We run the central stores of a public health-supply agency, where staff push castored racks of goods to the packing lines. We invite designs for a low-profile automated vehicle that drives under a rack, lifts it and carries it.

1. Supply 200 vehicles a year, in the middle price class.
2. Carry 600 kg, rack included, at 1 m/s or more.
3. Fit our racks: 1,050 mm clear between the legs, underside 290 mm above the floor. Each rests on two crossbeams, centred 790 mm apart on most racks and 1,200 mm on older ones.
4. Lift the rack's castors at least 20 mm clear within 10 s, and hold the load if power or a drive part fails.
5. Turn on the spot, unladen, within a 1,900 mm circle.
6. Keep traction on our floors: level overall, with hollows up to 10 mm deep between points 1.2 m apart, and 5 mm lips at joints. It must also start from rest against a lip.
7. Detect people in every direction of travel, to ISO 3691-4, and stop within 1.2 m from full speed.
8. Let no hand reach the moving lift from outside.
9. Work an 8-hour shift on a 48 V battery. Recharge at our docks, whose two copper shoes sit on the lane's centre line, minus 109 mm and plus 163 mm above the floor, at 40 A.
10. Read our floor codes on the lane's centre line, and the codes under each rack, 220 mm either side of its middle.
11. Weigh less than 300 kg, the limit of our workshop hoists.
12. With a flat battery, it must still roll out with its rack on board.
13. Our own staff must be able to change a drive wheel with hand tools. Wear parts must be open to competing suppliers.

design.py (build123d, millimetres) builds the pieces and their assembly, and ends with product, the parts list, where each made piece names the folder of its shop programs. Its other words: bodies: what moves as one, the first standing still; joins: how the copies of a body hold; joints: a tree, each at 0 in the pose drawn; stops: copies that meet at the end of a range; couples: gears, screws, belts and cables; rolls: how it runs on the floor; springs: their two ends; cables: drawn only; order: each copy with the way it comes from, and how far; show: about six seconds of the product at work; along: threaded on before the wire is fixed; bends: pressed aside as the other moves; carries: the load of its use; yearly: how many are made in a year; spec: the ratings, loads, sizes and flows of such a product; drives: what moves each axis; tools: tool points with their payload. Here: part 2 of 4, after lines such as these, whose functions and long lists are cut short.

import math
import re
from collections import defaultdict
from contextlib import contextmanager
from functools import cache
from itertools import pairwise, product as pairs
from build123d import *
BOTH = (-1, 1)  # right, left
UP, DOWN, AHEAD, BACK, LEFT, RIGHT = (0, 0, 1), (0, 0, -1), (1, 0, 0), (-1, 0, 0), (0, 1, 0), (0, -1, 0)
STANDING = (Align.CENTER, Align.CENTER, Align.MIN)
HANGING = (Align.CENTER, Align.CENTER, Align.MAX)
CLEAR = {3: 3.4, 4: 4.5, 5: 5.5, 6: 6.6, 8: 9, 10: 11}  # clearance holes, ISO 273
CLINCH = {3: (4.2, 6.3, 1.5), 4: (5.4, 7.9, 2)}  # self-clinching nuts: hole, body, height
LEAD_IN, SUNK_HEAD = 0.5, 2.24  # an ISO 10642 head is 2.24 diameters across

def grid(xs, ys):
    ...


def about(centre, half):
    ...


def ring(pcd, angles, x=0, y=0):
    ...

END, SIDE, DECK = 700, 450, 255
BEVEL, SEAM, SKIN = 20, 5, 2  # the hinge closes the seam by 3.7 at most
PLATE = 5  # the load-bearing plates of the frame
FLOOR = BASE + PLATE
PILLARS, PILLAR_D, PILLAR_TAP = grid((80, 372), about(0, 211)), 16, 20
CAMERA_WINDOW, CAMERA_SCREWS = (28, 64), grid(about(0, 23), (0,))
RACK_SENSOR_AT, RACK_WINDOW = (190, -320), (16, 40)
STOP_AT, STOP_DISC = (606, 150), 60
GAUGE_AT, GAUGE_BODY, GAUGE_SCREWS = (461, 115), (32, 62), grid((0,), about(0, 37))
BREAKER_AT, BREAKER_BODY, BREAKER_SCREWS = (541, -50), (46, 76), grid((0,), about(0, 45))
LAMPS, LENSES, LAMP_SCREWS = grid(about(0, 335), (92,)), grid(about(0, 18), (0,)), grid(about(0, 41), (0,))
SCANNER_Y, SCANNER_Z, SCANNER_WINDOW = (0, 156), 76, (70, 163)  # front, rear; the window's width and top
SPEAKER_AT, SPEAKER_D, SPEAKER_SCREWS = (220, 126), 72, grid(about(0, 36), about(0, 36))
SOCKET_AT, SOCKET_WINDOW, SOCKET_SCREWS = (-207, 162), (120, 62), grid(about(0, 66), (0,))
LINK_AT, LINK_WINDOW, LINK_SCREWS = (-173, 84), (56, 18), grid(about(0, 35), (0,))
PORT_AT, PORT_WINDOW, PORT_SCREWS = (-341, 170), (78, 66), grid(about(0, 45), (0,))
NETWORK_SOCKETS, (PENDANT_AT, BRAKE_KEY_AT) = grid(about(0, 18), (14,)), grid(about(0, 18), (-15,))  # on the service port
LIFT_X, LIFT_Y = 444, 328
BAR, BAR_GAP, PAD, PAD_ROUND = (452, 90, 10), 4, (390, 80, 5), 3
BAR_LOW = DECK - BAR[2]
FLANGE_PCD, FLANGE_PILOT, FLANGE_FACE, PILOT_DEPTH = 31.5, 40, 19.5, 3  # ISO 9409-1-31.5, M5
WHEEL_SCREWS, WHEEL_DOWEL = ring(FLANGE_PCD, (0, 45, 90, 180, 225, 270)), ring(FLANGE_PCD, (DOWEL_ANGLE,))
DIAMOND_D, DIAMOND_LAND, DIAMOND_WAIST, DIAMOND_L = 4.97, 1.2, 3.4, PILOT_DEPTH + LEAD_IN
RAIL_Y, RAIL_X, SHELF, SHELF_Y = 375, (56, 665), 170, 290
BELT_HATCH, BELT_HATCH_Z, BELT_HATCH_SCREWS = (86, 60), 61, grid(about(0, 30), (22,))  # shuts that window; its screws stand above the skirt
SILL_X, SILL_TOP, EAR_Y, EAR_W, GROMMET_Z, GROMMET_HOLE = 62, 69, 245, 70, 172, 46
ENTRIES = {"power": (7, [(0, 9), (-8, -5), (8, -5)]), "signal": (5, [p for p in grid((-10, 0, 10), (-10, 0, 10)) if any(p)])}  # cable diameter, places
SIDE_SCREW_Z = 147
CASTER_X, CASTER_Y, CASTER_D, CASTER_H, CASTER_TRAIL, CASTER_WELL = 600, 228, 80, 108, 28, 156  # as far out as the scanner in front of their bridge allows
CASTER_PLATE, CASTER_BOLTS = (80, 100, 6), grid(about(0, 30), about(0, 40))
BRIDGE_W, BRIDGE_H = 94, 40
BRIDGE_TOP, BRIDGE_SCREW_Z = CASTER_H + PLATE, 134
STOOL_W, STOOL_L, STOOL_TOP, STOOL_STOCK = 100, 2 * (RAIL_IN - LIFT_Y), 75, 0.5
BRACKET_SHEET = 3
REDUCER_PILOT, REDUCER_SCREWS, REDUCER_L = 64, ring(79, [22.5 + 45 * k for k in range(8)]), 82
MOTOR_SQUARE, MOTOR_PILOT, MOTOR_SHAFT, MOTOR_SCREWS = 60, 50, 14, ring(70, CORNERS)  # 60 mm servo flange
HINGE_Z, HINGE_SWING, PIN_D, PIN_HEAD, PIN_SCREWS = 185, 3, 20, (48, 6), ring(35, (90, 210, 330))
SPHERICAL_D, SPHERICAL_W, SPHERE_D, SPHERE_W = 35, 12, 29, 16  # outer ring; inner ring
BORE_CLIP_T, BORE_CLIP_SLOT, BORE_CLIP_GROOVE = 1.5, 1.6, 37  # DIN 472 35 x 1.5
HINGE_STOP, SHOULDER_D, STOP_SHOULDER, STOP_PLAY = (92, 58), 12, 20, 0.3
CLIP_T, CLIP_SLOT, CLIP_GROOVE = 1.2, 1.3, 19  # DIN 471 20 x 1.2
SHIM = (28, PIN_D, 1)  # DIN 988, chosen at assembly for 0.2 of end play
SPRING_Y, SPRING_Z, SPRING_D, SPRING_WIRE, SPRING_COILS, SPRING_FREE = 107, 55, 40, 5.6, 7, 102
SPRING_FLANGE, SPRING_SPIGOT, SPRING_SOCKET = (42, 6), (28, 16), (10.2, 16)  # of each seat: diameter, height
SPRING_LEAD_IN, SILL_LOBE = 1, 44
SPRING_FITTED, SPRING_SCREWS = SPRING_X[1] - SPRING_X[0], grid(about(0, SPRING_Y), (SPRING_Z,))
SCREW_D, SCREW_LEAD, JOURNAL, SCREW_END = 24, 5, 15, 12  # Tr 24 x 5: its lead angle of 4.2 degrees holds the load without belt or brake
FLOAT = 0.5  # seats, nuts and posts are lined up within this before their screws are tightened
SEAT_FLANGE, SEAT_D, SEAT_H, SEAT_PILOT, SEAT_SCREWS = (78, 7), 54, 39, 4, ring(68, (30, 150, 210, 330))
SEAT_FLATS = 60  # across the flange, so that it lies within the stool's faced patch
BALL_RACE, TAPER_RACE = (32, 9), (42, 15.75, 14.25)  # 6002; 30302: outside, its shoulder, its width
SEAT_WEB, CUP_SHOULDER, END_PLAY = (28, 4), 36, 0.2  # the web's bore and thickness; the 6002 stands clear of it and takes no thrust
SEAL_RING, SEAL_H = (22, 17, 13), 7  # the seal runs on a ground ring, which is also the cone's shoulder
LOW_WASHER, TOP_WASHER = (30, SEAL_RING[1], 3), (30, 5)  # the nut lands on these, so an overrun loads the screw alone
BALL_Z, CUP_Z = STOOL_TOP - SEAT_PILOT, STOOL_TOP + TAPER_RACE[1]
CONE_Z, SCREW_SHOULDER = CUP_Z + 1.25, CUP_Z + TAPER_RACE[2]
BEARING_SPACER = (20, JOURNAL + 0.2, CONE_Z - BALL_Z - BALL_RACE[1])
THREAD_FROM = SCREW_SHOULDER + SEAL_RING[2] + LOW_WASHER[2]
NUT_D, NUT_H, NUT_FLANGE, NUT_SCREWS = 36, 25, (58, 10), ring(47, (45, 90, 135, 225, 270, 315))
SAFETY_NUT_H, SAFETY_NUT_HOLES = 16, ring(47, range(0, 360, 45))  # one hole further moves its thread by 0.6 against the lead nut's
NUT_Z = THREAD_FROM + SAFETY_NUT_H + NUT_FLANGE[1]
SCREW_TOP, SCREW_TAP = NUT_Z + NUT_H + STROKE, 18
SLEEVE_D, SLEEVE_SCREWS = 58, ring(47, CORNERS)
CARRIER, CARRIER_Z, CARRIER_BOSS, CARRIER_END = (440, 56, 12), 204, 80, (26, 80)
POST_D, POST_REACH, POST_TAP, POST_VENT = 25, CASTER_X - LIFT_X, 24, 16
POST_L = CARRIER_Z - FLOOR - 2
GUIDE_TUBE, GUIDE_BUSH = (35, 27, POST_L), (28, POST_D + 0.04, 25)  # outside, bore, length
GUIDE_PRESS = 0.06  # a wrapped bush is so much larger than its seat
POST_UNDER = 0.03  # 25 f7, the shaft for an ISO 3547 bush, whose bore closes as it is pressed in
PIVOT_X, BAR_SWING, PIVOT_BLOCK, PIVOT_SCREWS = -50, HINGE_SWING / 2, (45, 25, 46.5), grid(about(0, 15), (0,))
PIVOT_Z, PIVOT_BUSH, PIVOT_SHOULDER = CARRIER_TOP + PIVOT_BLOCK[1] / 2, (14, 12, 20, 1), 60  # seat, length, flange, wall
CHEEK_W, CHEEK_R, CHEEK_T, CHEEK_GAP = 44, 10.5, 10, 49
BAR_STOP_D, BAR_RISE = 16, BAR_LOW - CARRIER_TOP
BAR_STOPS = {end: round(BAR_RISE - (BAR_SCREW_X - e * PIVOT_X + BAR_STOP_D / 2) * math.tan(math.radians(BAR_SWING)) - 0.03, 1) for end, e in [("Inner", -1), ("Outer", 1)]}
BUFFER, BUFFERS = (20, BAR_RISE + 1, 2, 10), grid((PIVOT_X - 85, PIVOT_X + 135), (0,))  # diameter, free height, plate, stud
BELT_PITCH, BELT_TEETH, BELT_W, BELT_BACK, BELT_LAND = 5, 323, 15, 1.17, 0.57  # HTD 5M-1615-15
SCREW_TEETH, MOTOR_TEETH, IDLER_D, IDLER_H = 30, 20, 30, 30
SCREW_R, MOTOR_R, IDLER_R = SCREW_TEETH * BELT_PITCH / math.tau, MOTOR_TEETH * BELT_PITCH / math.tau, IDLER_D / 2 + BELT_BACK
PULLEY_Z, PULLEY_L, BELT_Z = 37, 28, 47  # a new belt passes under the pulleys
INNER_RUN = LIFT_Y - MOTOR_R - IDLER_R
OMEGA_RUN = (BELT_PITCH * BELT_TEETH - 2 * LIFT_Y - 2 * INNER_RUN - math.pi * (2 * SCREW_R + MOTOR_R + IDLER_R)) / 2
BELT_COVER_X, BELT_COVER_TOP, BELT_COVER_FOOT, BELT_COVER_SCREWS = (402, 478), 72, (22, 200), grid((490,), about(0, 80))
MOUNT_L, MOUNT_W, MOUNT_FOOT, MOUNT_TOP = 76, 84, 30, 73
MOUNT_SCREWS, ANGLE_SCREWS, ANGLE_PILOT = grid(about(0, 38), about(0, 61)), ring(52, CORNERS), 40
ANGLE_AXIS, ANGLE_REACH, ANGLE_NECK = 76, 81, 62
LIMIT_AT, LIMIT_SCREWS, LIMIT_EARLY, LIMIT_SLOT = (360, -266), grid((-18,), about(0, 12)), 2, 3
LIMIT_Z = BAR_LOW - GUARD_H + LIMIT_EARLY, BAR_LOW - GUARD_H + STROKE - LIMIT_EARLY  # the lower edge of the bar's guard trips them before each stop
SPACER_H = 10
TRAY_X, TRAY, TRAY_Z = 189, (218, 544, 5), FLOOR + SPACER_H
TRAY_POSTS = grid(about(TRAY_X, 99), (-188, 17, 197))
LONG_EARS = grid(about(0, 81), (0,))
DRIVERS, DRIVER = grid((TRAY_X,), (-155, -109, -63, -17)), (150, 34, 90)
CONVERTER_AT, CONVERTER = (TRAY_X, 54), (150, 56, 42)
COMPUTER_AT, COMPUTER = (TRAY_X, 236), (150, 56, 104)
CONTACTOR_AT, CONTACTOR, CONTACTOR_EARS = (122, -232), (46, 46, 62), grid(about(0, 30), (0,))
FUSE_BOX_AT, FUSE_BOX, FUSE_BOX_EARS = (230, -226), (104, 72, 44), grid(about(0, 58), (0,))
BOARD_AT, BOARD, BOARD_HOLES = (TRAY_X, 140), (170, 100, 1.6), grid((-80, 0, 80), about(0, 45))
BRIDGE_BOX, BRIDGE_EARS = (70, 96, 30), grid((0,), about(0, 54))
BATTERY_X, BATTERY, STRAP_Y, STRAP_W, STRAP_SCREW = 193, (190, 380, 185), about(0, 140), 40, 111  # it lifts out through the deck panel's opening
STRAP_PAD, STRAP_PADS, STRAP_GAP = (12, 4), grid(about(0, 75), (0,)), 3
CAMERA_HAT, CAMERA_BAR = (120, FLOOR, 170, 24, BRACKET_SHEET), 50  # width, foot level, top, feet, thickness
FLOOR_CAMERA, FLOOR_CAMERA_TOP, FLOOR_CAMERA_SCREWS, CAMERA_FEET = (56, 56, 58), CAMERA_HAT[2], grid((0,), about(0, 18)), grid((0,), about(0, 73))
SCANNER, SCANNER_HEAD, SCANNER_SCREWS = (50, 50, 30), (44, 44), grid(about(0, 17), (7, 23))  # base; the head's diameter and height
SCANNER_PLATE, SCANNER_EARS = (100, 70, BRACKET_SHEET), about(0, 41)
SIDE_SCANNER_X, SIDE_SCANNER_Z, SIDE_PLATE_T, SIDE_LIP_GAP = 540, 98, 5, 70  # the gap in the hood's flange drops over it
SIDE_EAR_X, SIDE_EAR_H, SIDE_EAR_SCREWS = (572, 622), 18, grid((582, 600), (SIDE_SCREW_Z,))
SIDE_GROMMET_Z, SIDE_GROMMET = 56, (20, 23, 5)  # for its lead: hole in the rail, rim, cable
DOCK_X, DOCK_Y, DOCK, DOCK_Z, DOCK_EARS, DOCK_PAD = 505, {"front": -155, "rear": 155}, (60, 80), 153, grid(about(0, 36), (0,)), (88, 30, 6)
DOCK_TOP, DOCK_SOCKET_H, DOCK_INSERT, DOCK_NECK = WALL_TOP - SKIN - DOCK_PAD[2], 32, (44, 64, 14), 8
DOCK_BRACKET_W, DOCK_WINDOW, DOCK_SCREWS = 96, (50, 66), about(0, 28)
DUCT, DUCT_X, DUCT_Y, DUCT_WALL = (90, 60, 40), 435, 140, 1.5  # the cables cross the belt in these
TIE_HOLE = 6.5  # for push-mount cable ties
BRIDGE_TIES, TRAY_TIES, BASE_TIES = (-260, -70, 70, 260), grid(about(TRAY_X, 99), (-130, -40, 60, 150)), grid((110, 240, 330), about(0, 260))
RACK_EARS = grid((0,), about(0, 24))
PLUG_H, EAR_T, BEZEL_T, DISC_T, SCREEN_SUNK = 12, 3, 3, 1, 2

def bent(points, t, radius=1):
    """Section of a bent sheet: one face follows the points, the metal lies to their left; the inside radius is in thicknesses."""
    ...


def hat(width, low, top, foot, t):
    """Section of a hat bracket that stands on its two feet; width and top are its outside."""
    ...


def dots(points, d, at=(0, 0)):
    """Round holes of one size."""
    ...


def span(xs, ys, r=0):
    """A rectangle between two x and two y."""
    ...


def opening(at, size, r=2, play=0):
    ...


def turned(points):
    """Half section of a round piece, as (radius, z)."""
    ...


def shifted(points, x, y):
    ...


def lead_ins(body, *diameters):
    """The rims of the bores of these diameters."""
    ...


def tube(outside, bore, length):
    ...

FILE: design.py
@cache
def make_preload_spring():
    return tube(SPRING_D, SPRING_D - 2 * SPRING_WIRE, SPRING_FITTED)


@cache
def make_spring_seat():
    """z = 0 is the face that the spring bears on; the screw enters from behind."""
    (flange, flange_h), (spigot, spigot_h), (socket_d, depth) = SPRING_FLANGE, SPRING_SPIGOT, SPRING_SOCKET
    with BuildPart() as seat:
        Cylinder(flange / 2, flange_h, align=HANGING)
        Cylinder(spigot / 2, spigot_h, align=STANDING)
        chamfer(seat.edges().group_by(Axis.Z)[-1], SPRING_LEAD_IN)
        with Locations(Location((0, 0, -flange_h), (180, 0, 0))):
            CounterSinkHole(socket_d / 2, socket_d / 2 + SPRING_LEAD_IN, depth, 90)
    return seat.part


# ---------------------------------------------------------------- lift


def seat_bore():
    """Inside of the screw seat, from its mouth down; z = 0 is the underside of its flange. A drift reaches the cup's back from below."""
    (web, web_h), (ball, ball_w), (taper, shoulder, _) = SEAT_WEB, BALL_RACE, TAPER_RACE
    under = ball_w + END_PLAY - SEAT_PILOT
    return [(taper / 2 + LEAD_IN, SEAT_H), (taper / 2, SEAT_H - LEAD_IN), (taper / 2, shoulder), (CUP_SHOULDER / 2, shoulder), (CUP_SHOULDER / 2, under + web_h), (web / 2, under + web_h),
            (web / 2, under), (ball / 2, under), (ball / 2, LEAD_IN - SEAT_PILOT), (ball / 2 + LEAD_IN, -SEAT_PILOT)]


@cache
def make_screw_seat():
    r, (flange, flange_h) = SEAT_D / 2, SEAT_FLANGE
    with BuildPart() as seat:
        revolve(turned([*seat_bore(), (r - LEAD_IN, -SEAT_PILOT), (r, LEAD_IN - SEAT_PILOT), (r, 0), (flange / 2, 0), (flange / 2, flange_h), (r, flange_h), (r, SEAT_H)]), Axis.Z)
        with BuildSketch():
            add(dots(SEAT_SCREWS, 5 + 2 * FLOAT))
            for s in BOTH:
                add(span(about(0, flange / 2), (s * SEAT_FLATS / 2, s * flange)))
        extrude(amount=flange_h, mode=Mode.SUBTRACT)
    return seat.part


@cache
def make_bearing_spacer():
    return tube(*BEARING_SPACER)


SLEEVE_L, SLEEVE_TAP = CARRIER_Z - NUT_Z, 20


@cache
def make_nut_sleeve():
    r, bore = SLEEVE_D / 2, NUT_D / 2
    with BuildPart() as sleeve:
        revolve(turned([(bore + LEAD_IN, 0), (r, 0), (r, SLEEVE_L), (bore, SLEEVE_L), (bore, LEAD_IN)]), Axis.Z)
        extrude(dots(NUT_SCREWS, 6), amount=SLEEVE_TAP, mode=Mode.SUBTRACT)
        extrude(Plane.XY.offset(SLEEVE_L) * dots(SLEEVE_SCREWS, 6), amount=-SLEEVE_TAP, mode=Mode.SUBTRACT)
    return sleeve.part


@cache
def make_guide_post():
    r = (POST_D - POST_UNDER) / 2
    with BuildPart() as post:
        revolve(turned([(0, -POST_L), (r - 1, -POST_L), (r, 1 - POST_L), (r, -1), (r - 1, 0), (0, 0)]), Axis.Z)
        Hole(6, POST_TAP)
    return post.part


POST_SCREWS = grid(about(0, POST_REACH), (0,))


@cache
def make_carrier():
    with BuildPart() as carrier:
        with BuildSketch():
            RectangleRounded(*CARRIER[:2], 6)
            Circle(CARRIER_BOSS / 2)
            for x in about(0, (CARRIER[0] - CARRIER_END[0]) / 2):  # the bar's stops land here
                add(opening((x, 0), CARRIER_END, 6))
            Circle(TOP_WASHER[0] / 2 + 1, mode=Mode.SUBTRACT)  # the screw is greased through here
            add(dots(SLEEVE_SCREWS + shifted(PIVOT_SCREWS, PIVOT_X, 0), 6 + 2 * FLOAT), mode=Mode.SUBTRACT)
            add(dots(POST_SCREWS, 12 + 2 * FLOAT), mode=Mode.SUBTRACT)
            add(dots(BUFFERS, 6), mode=Mode.SUBTRACT)
        extrude(amount=CARRIER[2])
    return carrier.part


@cache
def make_pivot_block():
    """The pin's axis is z; y is up."""
    length, height, width = PIVOT_BLOCK
    with BuildPart() as block:
        Box(length, height, width, align=STANDING)
        Hole(PIVOT_BUSH[0] / 2)
        chamfer(lead_ins(block, PIVOT_BUSH[0]), LEAD_IN)
        extrude(Plane.XZ * dots(PIVOT_SCREWS, 6, (0, width / 2)), amount=height, both=True, mode=Mode.SUBTRACT)
    return block.part


def cheek(hole):
    """Hangs from the bar beside the pivot block; the pin's axis is z."""
    with BuildPart() as lug:
        with BuildSketch() as flat:
            add(span(about(0, CHEEK_W / 2), (-CHEEK_R, BAR_LOW - PIVOT_Z)))
            fillet(flat.vertices().group_by(Axis.Y)[0], CHEEK_R)
            Circle(hole / 2, mode=Mode.SUBTRACT)
        extrude(amount=CHEEK_T)
    return lug.part


@cache
def make_bar_eye():
    return cheek(SHOULDER_D)


@cache
def make_bar_nut():
    return cheek(10)


@cache
def make_inner_stop():
    return tube(BAR_STOP_D, 6, BAR_STOPS["Inner"])


@cache
def make_outer_stop():
    return tube(BAR_STOP_D, 6, BAR_STOPS["Outer"])


@cache
def make_motor_mount():
    t = BRACKET_SHEET
    with BuildPart() as mount:
        extrude(Plane.YZ * hat(MOUNT_W, FLOOR, MOUNT_TOP, MOUNT_FOOT, t), amount=MOUNT_L / 2, both=True)
        with BuildSketch(Plane.XY.offset(MOUNT_TOP)):
            Circle(ANGLE_PILOT / 2 + 0.15)
            add(dots(ANGLE_SCREWS, CLEAR[5]))
        extrude(amount=-t, mode=Mode.SUBTRACT)
        with BuildSketch(Plane.XY.offset(FLOOR)):  # the feet reach out from under the motor
            for y in about(0, MOUNT_W / 2 + MOUNT_FOOT - 11):
                add(opening((0, y), (MOUNT_L + 26, 22), 3))
        extrude(amount=t)
        with BuildSketch(Plane.XY.offset(FLOOR)):  # the belt is tightened in these slots
            with Locations(*MOUNT_SCREWS):
                SlotCenterToCenter(10, CLEAR[5])
        extrude(amount=t, mode=Mode.SUBTRACT)
    return mount.part


@cache
def make_belt_cover():
    """Keeps cables off the belt, and shuts it off from the casters' wells; its foot lies between them."""
    (edge, wall), (foot, foot_l), t = BELT_COVER_X, BELT_COVER_FOOT, SKIN
    with BuildPart() as cover:
        extrude(Plane.XZ * bent([(wall, FLOOR + 1), (wall, BELT_COVER_TOP), (edge, BELT_COVER_TOP)], t), amount=LIFT_Y - STOOL_L / 2 - 4, both=True)
        extrude(Plane.XY.offset(FLOOR) * span((edge, wall), about(0, foot_l / 2 + 2 * t)), amount=3 * t, mode=Mode.SUBTRACT)  # bend reliefs
        extrude(Plane.XZ * bent([(wall - t, FLOOR + 4 * t), (wall - t, FLOOR), (wall + foot, FLOOR)], t), amount=foot_l / 2, both=True)
        extrude(Plane.XY.offset(BELT_COVER_TOP) * opening((edge, 0), (56, 120), 10), amount=-t, mode=Mode.SUBTRACT)  # open over the idlers and the jack screw
        extrude(Plane.XY.offset(FLOOR) * dots(BELT_COVER_SCREWS, CLEAR[5]), amount=t, mode=Mode.SUBTRACT)
    return cover.part


@cache
def make_belt_hatch():
    with BuildPart() as hatch:
        with BuildSketch():
            RectangleRounded(*BELT_HATCH, 4)
            add(dots(BELT_HATCH_SCREWS, CLEAR[4]), mode=Mode.SUBTRACT)
        extrude(amount=SKIN)
    return hatch.part


@cache
def make_limit_bracket():
    """The upright's outer face is x = 0."""
    t = BRACKET_SHEET
    with BuildPart() as bracket:
        extrude(Plane.XZ * bent([(-30, FLOOR), (0, FLOOR), (0, DECK - SKIN - 1)], t), amount=22, both=True)
        extrude(Plane.XY.offset(FLOOR) * dots(LIMIT_SCREWS, CLEAR[5]), amount=t, mode=Mode.SUBTRACT)
        with BuildSketch(Plane.YZ):
            with Locations(*grid((0,), LIMIT_Z)):
                SlotCenterToCenter(LIMIT_SLOT, 12.4, rotation=90)
        extrude(amount=-t, mode=Mode.SUBTRACT)
    return bracket.part


# ---------------------------------------------------------------- carriers of the electrics

TRAY_SCREWS = [*(p for at in [*DRIVERS, CONVERTER_AT, COMPUTER_AT] for p in shifted(LONG_EARS, *at)), *shifted(CONTACTOR_EARS, *CONTACTOR_AT), *shifted(FUSE_BOX_EARS, *FUSE_BOX_AT)]


@cache
def make_scanner_bracket():
    width, height, t = SCANNER_PLATE
    with BuildPart() as bracket:
        with BuildSketch():
            add(span(about(0, SCANNER[1] / 2), (0, height), 3))  # below the bridge it stays out of the casters' swing
            add(span(about(0, width / 2), (BRIDGE_TOP + PLATE - SCANNER_Z, height), 5))
            add(dots(SCANNER_SCREWS, CLEAR[4]), mode=Mode.SUBTRACT)
            add(dots(grid(SCANNER_EARS, (BRIDGE_SCREW_Z - SCANNER_Z,)), CLEAR[5]), mode=Mode.SUBTRACT)
        extrude(amount=t)
    return bracket.part


@cache
def make_side_bracket():
    """Turned over, it serves the other side."""
    low, high = SIDE_SCANNER_Z, SIDE_SCANNER_Z + SCANNER[2]
    neck, ear = (SIDE_EAR_X[0], SIDE_EAR_X[0] + SIDE_EAR_H), about(SIDE_SCREW_Z, SIDE_EAR_H / 2)
    with BuildPart() as bracket:
        with BuildSketch() as flat:
            add(span((SIDE_SCANNER_X - SCANNER[1] / 2, neck[1]), (low, high)))
            add(span(neck, (low, ear[1])))
            add(span(SIDE_EAR_X, ear))
            fillet(flat.vertices(), 3)
            add(dots(SCANNER_SCREWS, CLEAR[4], (SIDE_SCANNER_X, low)), mode=Mode.SUBTRACT)
            add(dots(SIDE_EAR_SCREWS, CLEAR[5]), mode=Mode.SUBTRACT)
        extrude(amount=SIDE_PLATE_T)
    return bracket.part


DOCK_WALL = CASTER_X - BRIDGE_W / 2 - DOCK_X


@cache
def make_dock_bracket():
    t = BRACKET_SHEET
    with BuildPart() as bracket:
        extrude(Plane.XZ * bent([(DOCK_WALL, BRIDGE_SCREW_Z - 12), (DOCK_WALL, DOCK_Z), (-DOCK_PAD[0] / 2, DOCK_Z)], t), amount=DOCK_BRACKET_W / 2, both=True)
        with BuildSketch(Plane.XY.offset(DOCK_Z)):
            add(opening((0, 0), DOCK_WINDOW, 6))
            add(dots(DOCK_EARS, 4))
        extrude(amount=-t, mode=Mode.SUBTRACT)
        extrude(Plane.YZ.offset(DOCK_WALL) * dots(grid(DOCK_SCREWS, (BRIDGE_SCREW_Z,)), CLEAR[5]), amount=-t, mode=Mode.SUBTRACT)
    return bracket.part


@cache
def make_dock_pad():
    with BuildPart() as pad:
        with BuildSketch():
            RectangleRounded(*DOCK_PAD[:2], 4)
            add(dots(DOCK_EARS, 4), mode=Mode.SUBTRACT)
        extrude(amount=DOCK_PAD[2])
    return pad.part


@cache
def make_tray():
    with BuildPart() as tray:
        with BuildSketch():
            add(opening((TRAY_X, 0), TRAY, 6))
            add(dots(TRAY_POSTS, CLEAR[5]), mode=Mode.SUBTRACT)
            add(dots(TRAY_SCREWS, 4), mode=Mode.SUBTRACT)
            add(dots(TRAY_TIES, TIE_HOLE), mode=Mode.SUBTRACT)
            add(dots(PILLARS, PILLAR_D + 4), mode=Mode.SUBTRACT)
            add(dots(BOARD_HOLES, 3, BOARD_AT), mode=Mode.SUBTRACT)
        extrude(amount=TRAY[2])
    return tray.part


@cache
def make_camera_bracket():
    t = BRACKET_SHEET
    with BuildPart() as bracket:
        extrude(Plane.YZ * hat(*CAMERA_HAT), amount=CAMERA_BAR / 2, both=True)
        extrude(Plane.XY.offset(FLOOR) * dots(CAMERA_FEET, CLEAR[5]), amount=t, mode=Mode.SUBTRACT)
        extrude(Plane.XY.offset(FLOOR_CAMERA_TOP) * dots(FLOOR_CAMERA_SCREWS, CLEAR[4]), amount=-t, mode=Mode.SUBTRACT)
    return bracket.part


BATTERY_Z = FLOOR + SKIN
STRAP_UNDER = BATTERY_Z + BATTERY[2] + STRAP_GAP
STRAP_HAT = (BATTERY[0] + 2 * BRACKET_SHEET + 2, FLOOR, STRAP_UNDER + BRACKET_SHEET, 22, BRACKET_SHEET)


@cache
def make_battery_tray():
    y = BATTERY[1] / 2 + 2 * SKIN
    with BuildPart() as tray:
        extrude(Plane.YZ * bent([(-y, FLOOR + 25), (-y, FLOOR), (y, FLOOR), (y, FLOOR + 25)], SKIN), amount=BATTERY[0] / 2 - 10, both=True)
    return tray.part


@cache
def make_battery_strap():
    with BuildPart() as strap:
        extrude(Plane.XZ * hat(*STRAP_HAT), amount=STRAP_W / 2, both=True)
        extrude(Plane.XY.offset(FLOOR) * dots(grid(about(0, STRAP_SCREW), (0,)), CLEAR[5]), amount=BRACKET_SHEET, mode=Mode.SUBTRACT)
    return strap.part


@cache
def make_stop_board():
    with BuildPart() as board:
        with BuildSketch():
            Rectangle(*BOARD[:2])
            add(dots(BOARD_HOLES, 3.2), mode=Mode.SUBTRACT)
        extrude(amount=BOARD[2])
    return board.part


# ---------------------------------------------------------------- bought: fasteners

CAP_HEAD = {3: (5.5, 2.5), 4: (7, 3), 5: (8.5, 4), 6: (10, 5), 8: (13, 6), 10: (16, 8), 12: (18, 10)}  # ISO 4762: head, key
SMALL_KEY = {3: 2, 4: 2.5, 5: 3, 6: 4, 8: 5}


def hexagon(across_flats):
    with BuildSketch() as shape:
        RegularPolygon(across_flats / 2, 6, major_radius=False)
    return shape.sketch


@cache
def make_screw(name):
    """A socket screw by its standard's name: cap, button or countersunk head."""
    standard, size = name.split(" M")
    d, length = map(int, size.split("x"))
    shank = [(0, -length), (0.4 * d, -length), (d / 2, 0.1 * d - length)]
    if standard == "ISO4762":
        (head, key), top = CAP_HEAD[d], d
        section = [(d / 2, 0), (head / 2, 0), (head / 2, 0.9 * d), (head / 2 - 0.1 * d, top)]
    elif standard == "ISO7380":
        key, top = SMALL_KEY[d], 0.55 * d
        section = [(d / 2, 0), (0.95 * d, 0), (0.95 * d, 0.08 * d), (0.75 * d, 0.36 * d), (0.44 * d, top)]
    else:
        key, top = SMALL_KEY[d], 0
        section = [(d / 2, -0.62 * d), (SUNK_HEAD * d / 2, top)]
    with BuildPart() as screw:
        revolve(turned([*shank, *section, (0, top)]), Axis.Z)
        extrude(Plane.XY.offset(top) * hexagon(key), amount=-0.4 * d, mode=Mode.SUBTRACT)
    return screw.part


@cache
def make_hex_screw(d, length, across_flats, head_h):
    """ISO 4017, threaded up to its head."""
    with BuildPart() as screw:
        revolve(turned([(0, -length), (d / 2 - 0.6, -length), (d / 2, 0.6 - length), (d / 2, 0), (0, 0)]), Axis.Z)
        extrude(hexagon(across_flats), amount=head_h)
    return screw.part


@cache
def make_nut(d, across_flats, height):
    with BuildPart() as nut:
        extrude(hexagon(across_flats), amount=height)
        Hole(d / 2)
    return nut.part


@cache
def make_nylon_insert_nut(d, across_flats, hexagon_h, height):
    with BuildPart() as nut:
        extrude(hexagon(across_flats), amount=hexagon_h)
        Cylinder(0.46 * across_flats, height, align=STANDING)
        Hole(d / 2)
    return nut.part


@cache
def make_clinch_nut(d):
    hole, body, height = CLINCH[d]
    return round_piece([(d / 2, -0.9), (hole / 2, -0.9), (hole / 2, 0), (body / 2, 0), (body / 2, height), (d / 2, height)])


@cache
def make_spacer(d):
    return tube(d, 5.3, SPACER_H)


@cache
def make_shim_ring():
    return tube(*SHIM)


@cache
def make_strap_pad():
    d, h = STRAP_PAD
    return round_piece([(0, -h), (0.42 * d, -h), (d / 2, 0), (0, 0)])


@cache
def make_dowel(d, length):
    with BuildPart() as dowel:
        Cylinder(d / 2, length, align=STANDING)
        chamfer(dowel.edges().filter_by(GeomType.CIRCLE), 0.1 * d)
    return dowel.part


@cache
def make_diamond_dowel(d, length):
    """The head stands on z = 0, with its two lands along y."""
    land, waist = DIAMOND_LAND / 2, DIAMOND_WAIST / 2
    reach = math.sqrt((DIAMOND_D / 2) ** 2 - land**2)
    with BuildPart() as dowel:
        add(make_dowel(d, length))
        with BuildSketch():
            Circle(d)
            Circle(DIAMOND_D / 2, mode=Mode.SUBTRACT)
            Polygon((waist, 0), (land, -reach), (d / 2, -reach), (d / 2, reach), (land, reach), align=None)
            mirror(about=Plane.YZ)
        extrude(amount=DIAMOND_L, mode=Mode.SUBTRACT)
    return dowel.part


@cache
def make_standoff(d, across_flats, height, stud):
    with BuildPart() as standoff:
        extrude(hexagon(across_flats), amount=height)
        Cylinder(d / 2, stud, align=HANGING)
        with Locations((0, 0, height)):
            Hole(d / 2, height - 1.5)
    return standoff.part


LUG_T, LUG_PLUG, FLAT_LUG_PLUG = 0.8, ((11, 0, 14), UP), ((22, 0, 4), AHEAD)


@cache
def make_lug(d):
    """A ring terminal whose barrel stands up at a right angle."""
    (x, _, z), _ = LUG_PLUG
    with BuildPart() as lug:
        with BuildSketch():
            Circle(d)
            add(span((0, x), about(0, 2.5)))
            Circle(d / 2 + 0.15, mode=Mode.SUBTRACT)
        extrude(amount=LUG_T)
        extrude(dots([(x, 0)], 7), amount=z)
    return lug.part


@cache
def make_flat_lug():
    """An M5 ring terminal whose barrel lies along its tongue."""
    (x, _, z), _ = FLAT_LUG_PLUG
    with BuildPart() as lug:
        with BuildSketch():
            Circle(5)
            add(span((0, x), about(0, 2.5)))
            Circle(2.65, mode=Mode.SUBTRACT)
        extrude(amount=LUG_T)
        extrude(Plane.YZ.offset(x) * dots([(0, z)], 7.6), amount=-12)
    return lug.part


@cache
def make_shoulder_screw(length):
    r = SHOULDER_D / 2 - 0.02
    with BuildPart() as screw:
        revolve(turned([(0, -16), (4, -16), (5, -15), (5, 0), (r, 0), (r, length), (9, length), (9, length + 9), (0, length + 9)]), Axis.Z)
        extrude(Plane.XY.offset(length + 9) * hexagon(6), amount=-5, mode=Mode.SUBTRACT)
    return screw.part


@cache
def make_shaft_circlip():
    lugs = ring(23, about(270, 20))
    with BuildPart() as clip:
        with BuildSketch():
            Circle(24 / 2)
            add(dots(lugs, 4.4))
            Circle(CLIP_GROOVE / 2, mode=Mode.SUBTRACT)
            add(dots(lugs, 2), mode=Mode.SUBTRACT)
            add(span(about(0, 1.8), (-PIN_D, 0)), mode=Mode.SUBTRACT)
        extrude(amount=CLIP_T)
    return clip.part


@cache
def make_bore_circlip():
    lugs = ring(31, about(270, 22))
    with BuildPart() as clip:
        with BuildSketch():
            Circle(BORE_CLIP_GROOVE / 2)
            Circle(30.2 / 2, mode=Mode.SUBTRACT)
            add(dots(lugs, 4.8))
            add(dots(lugs, 2.5), mode=Mode.SUBTRACT)
            add(span(about(0, 3.5), (-SPHERICAL_D, 0)), mode=Mode.SUBTRACT)
        extrude(amount=BORE_CLIP_T)
    return clip.part


@cache
def make_key(w):
    with BuildPart() as key:
        with BuildSketch():
            SlotOverall(20, w)
        extrude(amount=w)
    return key.part


def keyway(d, w, z):
    """The plane of a DIN 6885 keyway's floor, on the +x side of a shaft."""
    return Plane((d / 2 - (w + 1) / 2, 0, z), x_dir=UP, z_dir=AHEAD)


# ---------------------------------------------------------------- bought: bearings, guides and belt drive


def round_piece(section):
    with BuildPart() as piece:
        revolve(turned(section), Axis.Z)
    return piece.part


@cache
def make_flanged_bush(seat, length, flange, wall):
    bore = seat / 2 - wall
    return round_piece([(bore, wall - length), (seat / 2 - 0.3, wall - length), (seat / 2, wall - length + 0.6), (seat / 2, 0), (flange / 2, 0), (flange / 2, wall), (bore, wall)])

@cache
def make_spherical_outer():
    """z = 0 is the middle of the sphere."""
    with BuildPart() as outer:
        Cylinder(SPHERICAL_D / 2, SPHERICAL_W)
        chamfer(outer.edges().filter_by(GeomType.CIRCLE), 0.3)
        Sphere(SPHERE_D / 2 + 0.05, mode=Mode.SUBTRACT)
    return outer.part


@cache
def make_spherical_inner():
    with BuildPart() as inner:
        Sphere(SPHERE_D / 2)
        Cylinder(SPHERE_D, SPHERE_W, mode=Mode.INTERSECT)
        Hole(PIN_D / 2)
    return inner.part


@cache
def make_guide_bush():
    seat, bore, length = GUIDE_BUSH
    return tube(seat + GUIDE_PRESS, bore, length)


@cache
def make_ball_inner():
    return tube(20.4, JOURNAL, BALL_RACE[1])


@cache
def make_ball_outer():
    return tube(BALL_RACE[0], 20.8, BALL_RACE[1])


@cache
def make_taper_outer():
    return round_piece([(15.8, 0), (20, 0), (21, 1), (21, 11), (17.9, 11)])


@cache
def make_taper_inner():
    top = TAPER_RACE[2]
    with BuildPart() as cone:
        revolve(turned([(JOURNAL / 2, 1.25), (11.4, 1.25), (11.4, 2.5), (10.9, 2.5), (11.9, 11.8), (14, 11.8), (14, top), (JOURNAL / 2, top)]), Axis.Z)
        with Locations(*[Rot(0, 0, a) * Pos(14.05, 0, 6.9) * Rot(0, 8.6, 0) for a in range(0, 360, 30)]):
            Cone(2.8, 3.15, 8.6)  # rollers
    return cone.part


@cache
def make_seal():
    r, lip = TAPER_RACE[0] / 2, SEAL_RING[0] / 2
    return round_piece([(r - 2, 0), (r, 0), (r, SEAL_H), (lip + 1, SEAL_H), (lip, 2), (lip + 2.5, 1), (lip + 3, SEAL_H - 2), (r - 2, SEAL_H - 2)])


@cache
def make_seal_ring():
    return tube(*SEAL_RING)


@cache
def make_low_washer():
    return tube(*LOW_WASHER)


@cache
def make_top_washer():
    d, t = TOP_WASHER
    with BuildPart() as washer:
        Cylinder(d / 2, t, align=STANDING)
        with Locations((0, 0, t)):
            CounterSinkHole(CLEAR[8] / 2, SUNK_HEAD * 8 / 2, counter_sink_angle=90)
    return washer.part


PULLEY_TOP, LOCK_NUT_H, KEY_Z = PULLEY_Z + PULLEY_L, 5, PULLEY_Z + 16


@cache
def make_lead_screw():
    """Its trapezoidal thread is drawn plain"""
    r, j, e, seat = SCREW_D / 2, JOURNAL / 2, SCREW_END / 2, SEAL_RING[1] / 2
    steps = (PULLEY_TOP, BALL_Z + 1, SCREW_SHOULDER + 0.5, SCREW_SHOULDER + SEAL_RING[2], THREAD_FROM)
    seats = [(radius, z) for radius, ends in zip((j, j + 0.005, seat + 0.005, seat), pairwise(steps)) for z in ends]  # M15 x 1, 15 m5, 17 m5, 17 h8
    with BuildPart() as screw:
        revolve(turned([(0, PULLEY_Z), (e - LEAD_IN, PULLEY_Z), (e, PULLEY_Z + LEAD_IN), (e, PULLEY_TOP), *seats, (r, THREAD_FROM), (r, SCREW_TOP - 1), (r - 1, SCREW_TOP), (0, SCREW_TOP)]), Axis.Z)
        extrude(Plane.XY.offset(SCREW_TOP) * dots([(0, 0)], 8), amount=-SCREW_TAP, mode=Mode.SUBTRACT)
        with BuildSketch(keyway(SCREW_END, 4, KEY_Z)):
            SlotOverall(20, 4)
        extrude(amount=4, mode=Mode.SUBTRACT)
    return screw.part


@cache
def make_lead_nut():
    flange, h = NUT_FLANGE
    with BuildPart() as nut:
        with BuildSketch():
            Circle(flange / 2)
            Rectangle(44, flange, mode=Mode.INTERSECT)
            add(dots(NUT_SCREWS, CLEAR[6]), mode=Mode.SUBTRACT)
        extrude(amount=-h)
        Cylinder(NUT_D / 2 - 0.01, NUT_H, align=STANDING)
        chamfer(nut.edges().group_by(Axis.Z)[-1], 0.8)
        Hole(SCREW_D / 2 + 0.2)
    return nut.part


@cache
def make_safety_nut():
    """Its thread, drawn plain, has 1.2 of play along the screw."""
    with BuildPart() as nut:
        with BuildSketch():
            Circle(NUT_FLANGE[0] / 2)
            Circle(SCREW_D / 2 + 0.2, mode=Mode.SUBTRACT)
            add(dots(SAFETY_NUT_HOLES, CLEAR[6]), mode=Mode.SUBTRACT)
        extrude(amount=SAFETY_NUT_H)
    return nut.part


@cache
def make_lock_nut():
    with BuildPart() as nut:
        revolve(turned([(JOURNAL / 2, -LOCK_NUT_H), (12.5, -LOCK_NUT_H), (12.5, -1.2), (10.1, 0), (JOURNAL / 2, 0)]), Axis.Z)
        with PolarLocations(12.5, 4):
            Box(4, 4, 2 * LOCK_NUT_H, mode=Mode.SUBTRACT)
    return nut.part


@cache
def make_buffer_foot():
    d, _, t, stud = BUFFER
    return round_piece([(0, -stud), (2.4, -stud), (3, 0.6 - stud), (3, 0), (d / 2 - 0.3, 0), (d / 2 - 0.3, t), (0, t)])


@cache
def make_buffer_rubber():
    d, h, t, _ = BUFFER
    return round_piece([(0, t), (d / 2, t), (d / 2, h - 2), (d / 2 - 2, h), (0, h)])


def set_screw_planes(bore, key):
    """One set screw bears on the key, the other on the shaft."""
    return [Plane((bore / 2 + (key - 1) / 2, 0, PULLEY_L - 4), z_dir=AHEAD), Plane((0, bore / 2, PULLEY_L - 4), z_dir=LEFT)]


@cache
def make_pulley(teeth, bore, key):
    r = teeth * BELT_PITCH / math.tau - BELT_LAND
    with BuildPart() as pulley:
        with BuildSketch(Plane.XY.offset(1.5)):
            Circle(r)
            with PolarLocations(r, teeth):
                Polygon((0.3, 1.7), (-1.3, 1.4), (-2.16, 0.7), (-2.16, -0.7), (-1.3, -1.4), (0.3, -1.7), align=None, mode=Mode.SUBTRACT)
        extrude(amount=17)
        with Locations((0, 0, 0), (0, 0, 18.5)):
            Cylinder(r + 2.2, 1.5, align=STANDING)
        extrude(Plane.XY.offset(20) * dots([(0, 0)], min(2 * r - 2, 33)), amount=PULLEY_L - 20)
        Hole(bore / 2)
        extrude(span((0, bore / 2 + key / 2 - 0.2), about(0, key / 2)), amount=PULLEY_L, mode=Mode.SUBTRACT)
        for plane in set_screw_planes(bore, key):
            extrude(plane.offset(-1) * dots([(0, 0)], 5), amount=r, mode=Mode.SUBTRACT)
    return pulley.part


@cache
def make_set_screws(bore, key):
    with BuildPart() as screws:
        for plane in set_screw_planes(bore, key):
            extrude(plane * dots([(0, 0)], 5), amount=5)
            extrude(plane.offset(5) * hexagon(2.5), amount=-2.5, mode=Mode.SUBTRACT)
    return screws.part


# The belt's pitch line, anticlockwise from the right screw: (length, curvature) of each run and wrap.
BELT_PATH = [(2 * LIFT_Y, 0), (math.pi * SCREW_R, 1 / SCREW_R), (INNER_RUN, 0), (math.pi / 2 * IDLER_R, -1 / IDLER_R), (OMEGA_RUN, 0), (math.pi * MOTOR_R, 1 / MOTOR_R),
             (OMEGA_RUN, 0), (math.pi / 2 * IDLER_R, -1 / IDLER_R), (INNER_RUN, 0), (math.pi * SCREW_R, 1 / SCREW_R)]
BELT_MARKS = [sum(length for length, _ in BELT_PATH[:k]) for k in range(len(BELT_PATH) + 1)]


def on_belt(s, inward):
    """The point s along the pitch line and so far toward the teeth."""
    x, y, heading = LIFT_X + SCREW_R, -LIFT_Y, math.pi / 2
    for length, curve in BELT_PATH:
        step = max(min(s, length), 0)
        chord = 2 * math.sin(step * curve / 2) / curve if curve else step
        x, y = x + chord * math.cos(heading + step * curve / 2), y + chord * math.sin(heading + step * curve / 2)
        heading, s = heading + step * curve, s - length
    return x - inward * math.sin(heading), y + inward * math.cos(heading)


def mesh_angle(wrap, starts_at):
    """The turn that brings a pulley's grooves onto the belt's teeth."""
    return starts_at + math.degrees((BELT_PITCH / 2 - BELT_MARKS[wrap]) % BELT_PITCH * BELT_PATH[wrap][1])


@cache
def make_belt():
    tooth = [(-1.5, 0.03), (-0.75, 1.9), (0.75, 1.9), (1.5, 0.03)]
    teeth = [on_belt((k + 0.5) * BELT_PITCH + u, BELT_LAND + h - 0.07) for k in range(BELT_TEETH) for u, h in tooth]
    with BuildLine() as back:
        for (a, b), (_, curve) in zip(pairwise(BELT_MARKS), BELT_PATH):
            points = [on_belt(s, -BELT_BACK) for s in (a, (a + b) / 2, b)]
            ThreePointArc(*points) if curve else Line(points[0], points[2])
    with BuildPart() as belt:
        extrude(Face(back.wire(), [Wire.make_polygon(teeth)]), amount=BELT_W, dir=UP)
    return belt.part


@cache
def make_idler_roller():
    return tube(IDLER_D, 16.2, BELT_W + 4)


@cache
def make_idler_sleeve():
    low, high = BELT_Z - FLOOR - BELT_W / 2 - 2.1, BELT_Z - FLOOR + BELT_W / 2 + 2.1
    return round_piece([(2.6, 0), (10, 0), (10, low), (8, low), (8, high), (10, high), (10, IDLER_H), (2.6, IDLER_H)])


# ---------------------------------------------------------------- bought: servo motors and reducers


def servo_square(corner):
    with BuildSketch() as square:
        Rectangle(MOTOR_SQUARE, MOTOR_SQUARE)
        chamfer(square.vertices(), corner)
    return square.sketch


def motor_plugs(length):
    """Power with brake, and encoder."""
    return [(0, MOTOR_SQUARE / 2 + PLUG_H, z - length) for z in (58, 16)]


@cache
def make_motor(length):
    """Flange face at z = 0, shaft toward +z; stator, brake and encoder cap follow each other."""
    with BuildPart() as motor:
        with BuildSketch():
            add(servo_square(1.5))
            add(dots(MOTOR_SCREWS, CLEAR[5]), mode=Mode.SUBTRACT)
        extrude(amount=-7)
        extrude(Plane.XY.offset(-7) * servo_square(17.5), amount=39 - length)
        extrude(Plane.XY.offset(32 - length) * servo_square(19), amount=-32)
        Cylinder(MOTOR_PILOT / 2 - 0.01, 3, align=STANDING)
        for x, y, z in motor_plugs(length):
            with Locations((x, y - PLUG_H / 2, z)):
                Box(18, PLUG_H, 20)
        Hole(MOTOR_SHAFT / 2 + 0.1, length - 10)
        with Locations((0, 0, -15)):
            Cylinder(15.4, length - 80, align=HANGING, mode=Mode.SUBTRACT)
    return motor.part


@cache
def make_rotor(length):
    r = MOTOR_SHAFT / 2
    return round_piece([(0, 11 - length), (r, 11 - length), (r, 65.2 - length), (15, 65.2 - length), (15, -15.2), (r, -15.2), (r, 30 - LEAD_IN), (r - LEAD_IN, 30), (0, 30)])


SUN_TIP = 73


@cache
def make_reducer_input():
    """Clamp hub and sun shaft."""
    r = MOTOR_SHAFT / 2
    return round_piece([(r, 6), (15, 6), (15, 34), (6, 34), (6, SUN_TIP), (0, SUN_TIP), (0, 31), (r, 31)])


def motor_adapter():
    """The reducer's input end."""
    with BuildPart() as adapter:
        extrude(servo_square(1.5), amount=30)
        extrude(dots(MOTOR_SCREWS, 5), amount=12, mode=Mode.SUBTRACT)
    return adapter.part


def input_room():
    return round_piece([(0, 0), (MOTOR_PILOT / 2, 0), (MOTOR_PILOT / 2, 3.2), (10, 3.2), (10, 5.8), (15.2, 5.8), (15.2, 34.2), (6.1, 34.2), (6.1, SUN_TIP + 2), (0, SUN_TIP + 2)])


DRIVE_MOTOR_AT = Pos(0, 0, -REDUCER_L)
LIFT_MOTOR_AT = Pos(0, ANGLE_REACH, ANGLE_AXIS) * Rot(90, 0, 0)


@cache
def make_wheel_reducer():
    """The flange seats at z = 0, the output looks along +z."""
    pilot, bore = REDUCER_PILOT / 2 - 0.01, FLANGE_PILOT / 2 + 0.1
    with BuildPart() as reducer:
        revolve(turned([(0, 30 - REDUCER_L), (35, 30 - REDUCER_L), (35, -4), (43, -4), (43, 0), (pilot, 0), (pilot, 12), (30, 14), (30, 15.5), (bore, 15.5), (bore, -12.2), (0, -12.2)]), Axis.Z)
        extrude(dots(REDUCER_SCREWS, CLEAR[4]), amount=-4, mode=Mode.SUBTRACT)
        add(DRIVE_MOTOR_AT * motor_adapter())
        add(DRIVE_MOTOR_AT * input_room(), mode=Mode.SUBTRACT)
    return reducer.part


@cache
def make_wheel_flange():
    r = FLANGE_PILOT / 2 - 0.01
    with BuildPart() as flange:
        revolve(turned([(0, -8), (6.2, -8), (6.2, -12), (r, -12), (r, FLANGE_FACE - LEAD_IN), (r - LEAD_IN, FLANGE_FACE), (0, FLANGE_FACE)]), Axis.Z)
        extrude(Plane.XY.offset(FLANGE_FACE) * dots(WHEEL_SCREWS, 5), amount=-11, mode=Mode.SUBTRACT)
        extrude(Plane.XY.offset(FLANGE_FACE) * dots(WHEEL_DOWEL, 5), amount=-6, mode=Mode.SUBTRACT)
    return flange.part


@cache
def make_lift_reducer():
    """The mounting face is z = 0, the output points down."""
    with BuildPart() as reducer:
        Cylinder(ANGLE_PILOT / 2, 3, align=HANGING)
        Cylinder(ANGLE_NECK / 2, ANGLE_AXIS - MOTOR_SQUARE / 2, align=STANDING)
        extrude(Plane.XY.offset(ANGLE_AXIS) * servo_square(3), amount=MOTOR_SQUARE / 2, both=True)
        extrude(Plane(LIFT_MOTOR_AT) * dots([(0, 0)], 56), amount=ANGLE_REACH - 20)
        add(LIFT_MOTOR_AT * motor_adapter())
        add(LIFT_MOTOR_AT * input_room(), mode=Mode.SUBTRACT)
        Hole(MOTOR_SHAFT / 2 + 0.1, ANGLE_AXIS + 10.2)
        extrude(dots(ANGLE_SCREWS, 5), amount=10, mode=Mode.SUBTRACT)
    return reducer.part


@cache
def make_lift_shaft():
    r, low = MOTOR_SHAFT / 2, PULLEY_Z - MOUNT_TOP
    with BuildPart() as shaft:
        revolve(turned([(0, low), (r - LEAD_IN, low), (r, low + LEAD_IN), (r, low + PULLEY_L), (r + 1.5, low + PULLEY_L), (r + 1.5, -3.2), (r, -3.2), (r, ANGLE_AXIS + 10), (0, ANGLE_AXIS + 10)]), Axis.Z)
        with BuildSketch(keyway(MOTOR_SHAFT, 5, KEY_Z - MOUNT_TOP)):
            SlotOverall(20, 5)
        extrude(amount=5, mode=Mode.SUBTRACT)
    return shaft.part


# ---------------------------------------------------------------- bought: casters

CASTER_AXLE = (-CASTER_TRAIL, 0, CASTER_D / 2 - CASTER_H)


@cache
def make_caster_plate():
    with BuildPart() as top:
        with BuildSketch():
            RectangleRounded(*CASTER_PLATE[:2], 8)
            add(dots(CASTER_BOLTS, CLEAR[8]), mode=Mode.SUBTRACT)
        extrude(amount=-CASTER_PLATE[2])
        revolve(turned([(0, 0), (0, -24), (12, -24), (12, -21.2), (8, -21.2), (8, -12), (32, -12), (32, 0)]), Axis.Z)  # ball race and king pin
    return top.part


@cache
def make_caster_fork():
    x, _, z = CASTER_AXLE
    with BuildPart() as fork:
        with Locations((0, 0, -12.2)):
            Cylinder(34, 8.8, align=HANGING)
        with BuildSketch(Plane.XZ):
            Polygon((-32, -20), (x - 12, z), (x + 10, z - 6), (30, -20), align=None)
            add(dots([(x, z)], 24))
        extrude(amount=7.8, both=True)
        with Locations((0, 0, -21)):
            Cylinder(12.2, 3.2, align=HANGING, mode=Mode.SUBTRACT)
        Hole(8.1, 22)
        with Locations(Location(CASTER_AXLE, (90, 0, 0))):
            Cylinder(6.1, 16, mode=Mode.SUBTRACT)
    return fork.part


@cache
def make_caster_wheels():
    r = CASTER_D / 2
    half = [(0, 32), (12, 32), (14, 28), (r - 12, 28), (r - 10, 32), (r - 3, 32), (r, 29), (r, 11), (r - 3, 8), (6, 8)]
    with BuildPart() as wheels:
        revolve(turned([(u, -v) for u, v in half] + half[::-1]), Axis.Z)
    return wheels.part


# ---------------------------------------------------------------- bought: electrics inside

DRIVER_PLUGS = grid((-62, -36, -10, 16, 40, 62), (0,))  # supply, motor with brake, encoder, bus in, bus out; on a wheel's driver, encoder out
CONVERTER_PLUGS = grid((-55, 55), (0,))  # 48 V in, 24 V out
COMPUTER_PLUGS = grid((-60, -36, -12, 12, 36, 60), about(0, 14))
CONTACTOR_PLUGS = [(0, -13), (0, 13), (-15, 0)]  # in, out, coil with mirror contact
FUSE_BOX_PLUGS = grid((-40, -20, 0, 20, 40), about(0, 20))
BRIDGE_PLUGS = grid((-22, 0, 22), (-36, -12, 12, 36))


def case(size, ears, plugs, plug_d=14, fins=0):
    """A housing on z = 0 with two mounting ears, and its sockets with their keyed plugs on top."""
    length, width, height = size
    (x0, y0), (x1, y1) = ears
    with BuildPart() as unit:
        extrude(opening((0, 0), size, 3), amount=height)
        with BuildSketch():
            add(span(about(0, max(x1 + 6, 12)), about(0, max(y1 + 6, 12)), 3))
            add(dots(ears, CLEAR[4]), mode=Mode.SUBTRACT)
        extrude(amount=EAR_T)
        if fins:
            with Locations((0, -width / 2, 8)), GridLocations(length / (fins + 1), 0, fins, 1):
                Box(5, 10, height, align=STANDING, mode=Mode.SUBTRACT)
        with BuildSketch(Plane.XY.offset(height)):
            add(dots(plugs, plug_d))
            with Locations(*shifted(plugs, 0, plug_d / 2)):
                Rectangle(3, 3)
        extrude(amount=PLUG_H)
    return unit.part


@cache
def make_driver(sockets):
    return case(DRIVER, LONG_EARS, DRIVER_PLUGS[:sockets], 16, fins=12)


@cache
def make_converter():
    return case(CONVERTER, LONG_EARS, CONVERTER_PLUGS, 16, fins=12)


@cache
def make_computer():
    return case(COMPUTER, LONG_EARS, COMPUTER_PLUGS, fins=12)


@cache
def make_contactor():
    return case(CONTACTOR, CONTACTOR_EARS, CONTACTOR_PLUGS, 12)


@cache
def make_fuse_box():
    return case(FUSE_BOX, FUSE_BOX_EARS, FUSE_BOX_PLUGS)


@cache
def make_bridge_box(sockets):
    return case(BRIDGE_BOX, BRIDGE_EARS, [BRIDGE_PLUGS[k] for k in sockets])


IO_SOCKETS, SAFETY_SOCKETS, RADIO_SOCKETS = tuple(range(12)), (0, 1, 2, 3, 4, 6, 7, 8, 9, 10, 11), (0, 1, 2)
DOCK_ENTRIES = [((x, y, -DOCK_NECK), DOWN) for x, y in grid((-16, 0, 16), (-24, -8, 8, 24))]


def hood_entries(half):
    """Where the hood's leads enter its plug: eight toward the end, six toward the middle."""
    s, rows, (x, y) = math.copysign(1, -DOCK_Y[half]), (-15, -31), (size / 2 + DOCK_NECK for size in DOCK)
    return [((x, s * v, z), AHEAD) for v, z in grid((-28, -12, 12, 28), rows)] + [((u, s * y, z), (0, s, 0)) for u, z in grid((-18, 0, 18), rows)]


def dock_half(height, entries):
    """A housing with its ears on z = 0, and a neck for each lead."""
    with BuildPart() as housing:
        extrude(opening((0, 0), DOCK, 4), amount=height)
        with BuildSketch():
            RectangleRounded(DOCK_PAD[0] - 4, 12, 3)
            add(dots(DOCK_EARS, CLEAR[4]), mode=Mode.SUBTRACT)
        extrude(amount=math.copysign(EAR_T, height))
        for at, way in entries:
            extrude(Plane(at, z_dir=way) * dots([(0, 0)], 11), amount=-DOCK_NECK - 1)
    return housing.part


@cache
def make_hood_socket():
    with BuildPart() as socket:
        add(dock_half(DOCK_SOCKET_H, DOCK_ENTRIES))
        extrude(Plane.XY.offset(DOCK_SOCKET_H) * opening((0, 0), DOCK_INSERT, 4, 0.2), amount=-DOCK_INSERT[2], mode=Mode.SUBTRACT)
    return socket.part


@cache
def make_hood_plug(half):
    """Its insert floats by 2 mm and leads itself in; the contacts are not drawn"""
    face = DOCK_Z + DOCK_SOCKET_H + 1 - DOCK_TOP
    with BuildPart() as plug:
        add(dock_half(face, hood_entries(half)))
        extrude(Plane.XY.offset(face) * opening((0, 0), DOCK_INSERT, 4), amount=-DOCK_INSERT[2])
        chamfer(plug.edges().group_by(Axis.Z)[0], 3)
    return plug.part


@cache
def make_duct():
    length, width, height = DUCT
    with BuildPart() as duct:
        with BuildSketch(Plane.YZ):
            add(span(about(0, width / 2), (0, height), 1))
            add(span(about(0, width / 2 - DUCT_WALL), (DUCT_WALL, height - DUCT_WALL)), mode=Mode.SUBTRACT)
        extrude(amount=length / 2, both=True)
        with Locations((0, 0, height / 2)), GridLocations(20, 0, 4, 1):
            Box(8, width, height - 14, mode=Mode.SUBTRACT)
    return duct.part


@cache
def make_battery():
    with BuildPart() as battery:
        Box(*BATTERY, align=STANDING)
        fillet(battery.edges(), 4)
        for x, y, z in BATTERY_SOCKETS.values():
            with Locations((x, y - math.copysign(PLUG_H / 2, y), z)):
                Box(22, PLUG_H, 18)
        with BuildSketch(Plane.XY.offset(BATTERY[2])):  # two handles, folded down
            with Locations(*grid((0,), about(0, 75))):
                RectangleRounded(120, 50, 12)
                RectangleRounded(104, 34, 6, mode=Mode.SUBTRACT)
        extrude(amount=6)
    return battery.part


def sensor(size, screws, d, lens, plug):
    """A box behind a wall (the wall is z = 0) with tapped holes, a window that stands in the wall and a plug."""
    with BuildPart() as unit:
        extrude(opening((0, 0), size, 2), amount=-size[2])
        extrude(dots(screws, d), amount=-min(9, size[2]), mode=Mode.SUBTRACT)
        if lens:
            extrude(lens, amount=SKIN)
        at, way = plug
        extrude(Plane(at, z_dir=way) * dots([(0, 0)], 10), amount=-PLUG_H)
    return unit.part


# Each plug: where its cable leaves, and which way.
LAMP, LAMP_PLUG = (90, 30, 12), ((45 + PLUG_H, 0, -6), AHEAD)
LINK, LINK_PLUG = (80, 22, 24), ((40 + PLUG_H, 0, -14), AHEAD)
PORT, PORT_PLUG = (100, 74, 14), ((-50 - PLUG_H, 0, -7), BACK)
SOCKET, SOCKET_PLUG = (142, 70, 34), ((71 + PLUG_H, 20, -22), AHEAD)
SPEAKER, SPEAKER_PLUG = (84, 84, 32), ((-42 - PLUG_H, 30, -20), BACK)
UP_CAMERA, UP_CAMERA_PLUG = (58, 72, 24), ((-29 - PLUG_H, 0, -16), BACK)
FLOOR_CAMERA_PLUG = ((28 + PLUG_H, 0, -20), AHEAD)
SCANNER_PLUG, SIDE_SCANNER_PLUG = ((-10, -SCANNER[1] / 2 - PLUG_H, 15), RIGHT), ((-10, 0, -PLUG_H), DOWN)
BRAKE_KEY_DEPTH, BRAKE_KEY_PLUG = 22, ((0, 7, -19), LEFT)
RACK_PLUG = ((-7 - PLUG_H, 0, 20), BACK)
BATTERY_SOCKETS = {name: (x, s * (BATTERY[1] / 2 + PLUG_H), z) for name, x, s, z in [("plus", 70, 1, 169), ("minus", 10, 1, 99), ("data", 10, -1, 144), ("charge plus", 70, 1, 134), ("charge minus", 70, 1, 99), ("hand charger", 70, -1, 169)]}


@cache
def make_lamp():
    return sensor(LAMP, LAMP_SCREWS, 3, dots(LENSES, 23), LAMP_PLUG)


@cache
def make_optical_link():
    return sensor(LINK, LINK_SCREWS, 3, opening((0, 0), LINK_WINDOW, 2, -0.5), LINK_PLUG)


@cache
def make_service_port():
    with BuildPart() as port:
        add(sensor(PORT, PORT_SCREWS, 3, None, PORT_PLUG))
        with Locations(*NETWORK_SOCKETS):
            Box(16, 14, 10, align=HANGING, mode=Mode.SUBTRACT)  # RJ45
        extrude(dots([PENDANT_AT], 22), amount=-10, mode=Mode.SUBTRACT)  # hand pendant, with two pins for a 24 V rescue pack
        with Locations(Location((*BRAKE_KEY_AT, -PORT[2]), (180, 0, 0))):
            CounterBoreHole(8.1, 14, PORT[2] - SKIN)  # takes the key switch and its nut
    return port.part


@cache
def make_charge_socket():
    with BuildPart() as socket:
        add(sensor(SOCKET, SOCKET_SCREWS, 3, None, SOCKET_PLUG))
        extrude(opening((0, 0), (90, 44), 8), amount=-30, mode=Mode.SUBTRACT)
        extrude(Plane.XY.offset(-30) * opening((0, 0), (36, 16)), amount=24)
        extrude(dots(grid(about(0, 8), (0,)), 9), amount=-24, mode=Mode.SUBTRACT)
    return socket.part


@cache
def make_speaker():
    with BuildPart() as speaker:
        add(sensor(SPEAKER, SPEAKER_SCREWS, 3, None, SPEAKER_PLUG))
        Cone(10, SPEAKER_D / 2, 16, align=HANGING, mode=Mode.SUBTRACT)
    return speaker.part


@cache
def make_up_camera():
    with BuildPart() as camera:
        add(sensor(UP_CAMERA, CAMERA_SCREWS, 3, opening((0, 0), CAMERA_WINDOW, 3, -0.5), UP_CAMERA_PLUG))
        extrude(Plane.XY.offset(SKIN) * dots([(0, 0)], 18), amount=-4, mode=Mode.SUBTRACT)
    return camera.part


@cache
def make_floor_camera():
    with BuildPart() as camera:
        add(sensor(FLOOR_CAMERA, FLOOR_CAMERA_SCREWS, 4, None, FLOOR_CAMERA_PLUG))
        with Locations((0, 0, -FLOOR_CAMERA[2])):
            Cylinder(12, 10, align=HANGING)
            with PolarLocations(20, 6):
                Cylinder(3, 3, align=HANGING)  # ring light
    return camera.part


@cache
def make_scanner_base(outlet):
    at, way = outlet
    with BuildPart() as base:
        extrude(opening((0, 0), SCANNER, 4), amount=SCANNER[2])
        extrude(Plane.YZ.offset(-SCANNER[0] / 2) * dots(SCANNER_SCREWS, 4), amount=10, mode=Mode.SUBTRACT)
        extrude(Plane(at, z_dir=way) * dots([(0, 0)], 12), amount=-PLUG_H)
    return base.part


@cache
def make_scanner_head():
    d, height = SCANNER_HEAD
    with BuildPart() as head:
        with Locations((0, 0, SCANNER[2])):
            Cylinder(d / 2, height, align=STANDING)
        chamfer(head.edges().group_by(Axis.Z)[-1], 3)
    return head.part


@cache
def make_rack_sensor():
    with BuildPart() as unit:
        extrude(opening((0, 0), RACK_WINDOW, 2, -1), amount=DECK - SKIN - SHELF)
        with BuildSketch():
            RectangleRounded(14, 60, 3)
            add(dots(RACK_EARS, CLEAR[4]), mode=Mode.SUBTRACT)
        extrude(amount=EAR_T)
        extrude(Plane(RACK_PLUG[0], z_dir=RACK_PLUG[1]) * dots([(0, 0)], 8), amount=-PLUG_H)
    return unit.part


LIMIT_NOSE, LIMIT_L = LIFT_Y - BAR[1] / 2 - 2 + LIMIT_AT[1], 42


@cache
def make_limit_switch():
    return round_piece([(0, -LIMIT_L), (4, -LIMIT_L), (4, 8 - LIMIT_L), (6, 8 - LIMIT_L), (6, 0), (0, 0)])


@cache
def make_cable_entry(kind):
    """A slit grommet, 0.4 larger than its hole, which squeezes it round each cable."""
    (d, places), seat, rim = ENTRIES[kind], GROMMET_HOLE / 2 + 0.2, GROMMET_HOLE / 2 + 3
    with BuildPart() as entry:
        revolve(turned([(0, -2.5), (rim, -2.5), (rim, 0), (seat, 0), (seat, PLATE), (rim, PLATE), (rim, PLATE + 2.5), (0, PLATE + 2.5)]), Axis.Z)
        with Locations(*places):
            Hole(d / 2)
    return entry.part


@cache
def make_grommet():
    hole, rim, bore = (d / 2 for d in SIDE_GROMMET)
    return round_piece([(bore, -2.5), (rim, -2.5), (rim, 0), (hole + 0.2, 0), (hole + 0.2, PLATE), (rim, PLATE), (rim, PLATE + 2.5), (bore, PLATE + 2.5)])


# ---------------------------------------------------------------- bought: controls in the wells; the panel's face is z = 0

STOP_TRAVEL, STOP_DEPTH, CONTROL_DEPTH, ANTENNA_DEPTH = 4, 36, 26, 14
BREAKER_DEPTH, GAUGE_DEPTH, DISPLAY_DEPTH = 50, 20, 24
GAUGE_PLUG = ((GAUGE_BODY[0] / 2, -20, 6 - GAUGE_DEPTH), AHEAD)
BREAKER_PLUGS = [((x, BREAKER_BODY[1] / 2, 5 - BREAKER_DEPTH), LEFT) for x in about(0, 18)]


def barrel(d, depth):
    return [(0, -depth), (d / 2 - 1, -depth), (d / 2 - 1, -12), (d / 2, -12), (d / 2, 0)]


@cache
def make_stop_body():
    return round_piece([*barrel(22, STOP_DEPTH), (14.5, 0), (14.5, 7), (9.1, 7), (9.1, 1), (0, 1)])


@cache
def make_stop_head():
    with BuildPart() as head:
        revolve(turned([(0, 1 + STOP_TRAVEL), (9, 1 + STOP_TRAVEL), (9, 7 + STOP_TRAVEL), (20, 7 + STOP_TRAVEL), (20, 21), (0, 21)]), Axis.Z)
        fillet(head.edges().group_by(Axis.Z)[-1], 6)
    return head.part


@cache
def make_stop_disc():
    return tube(STOP_DISC, 22.3, DISC_T)
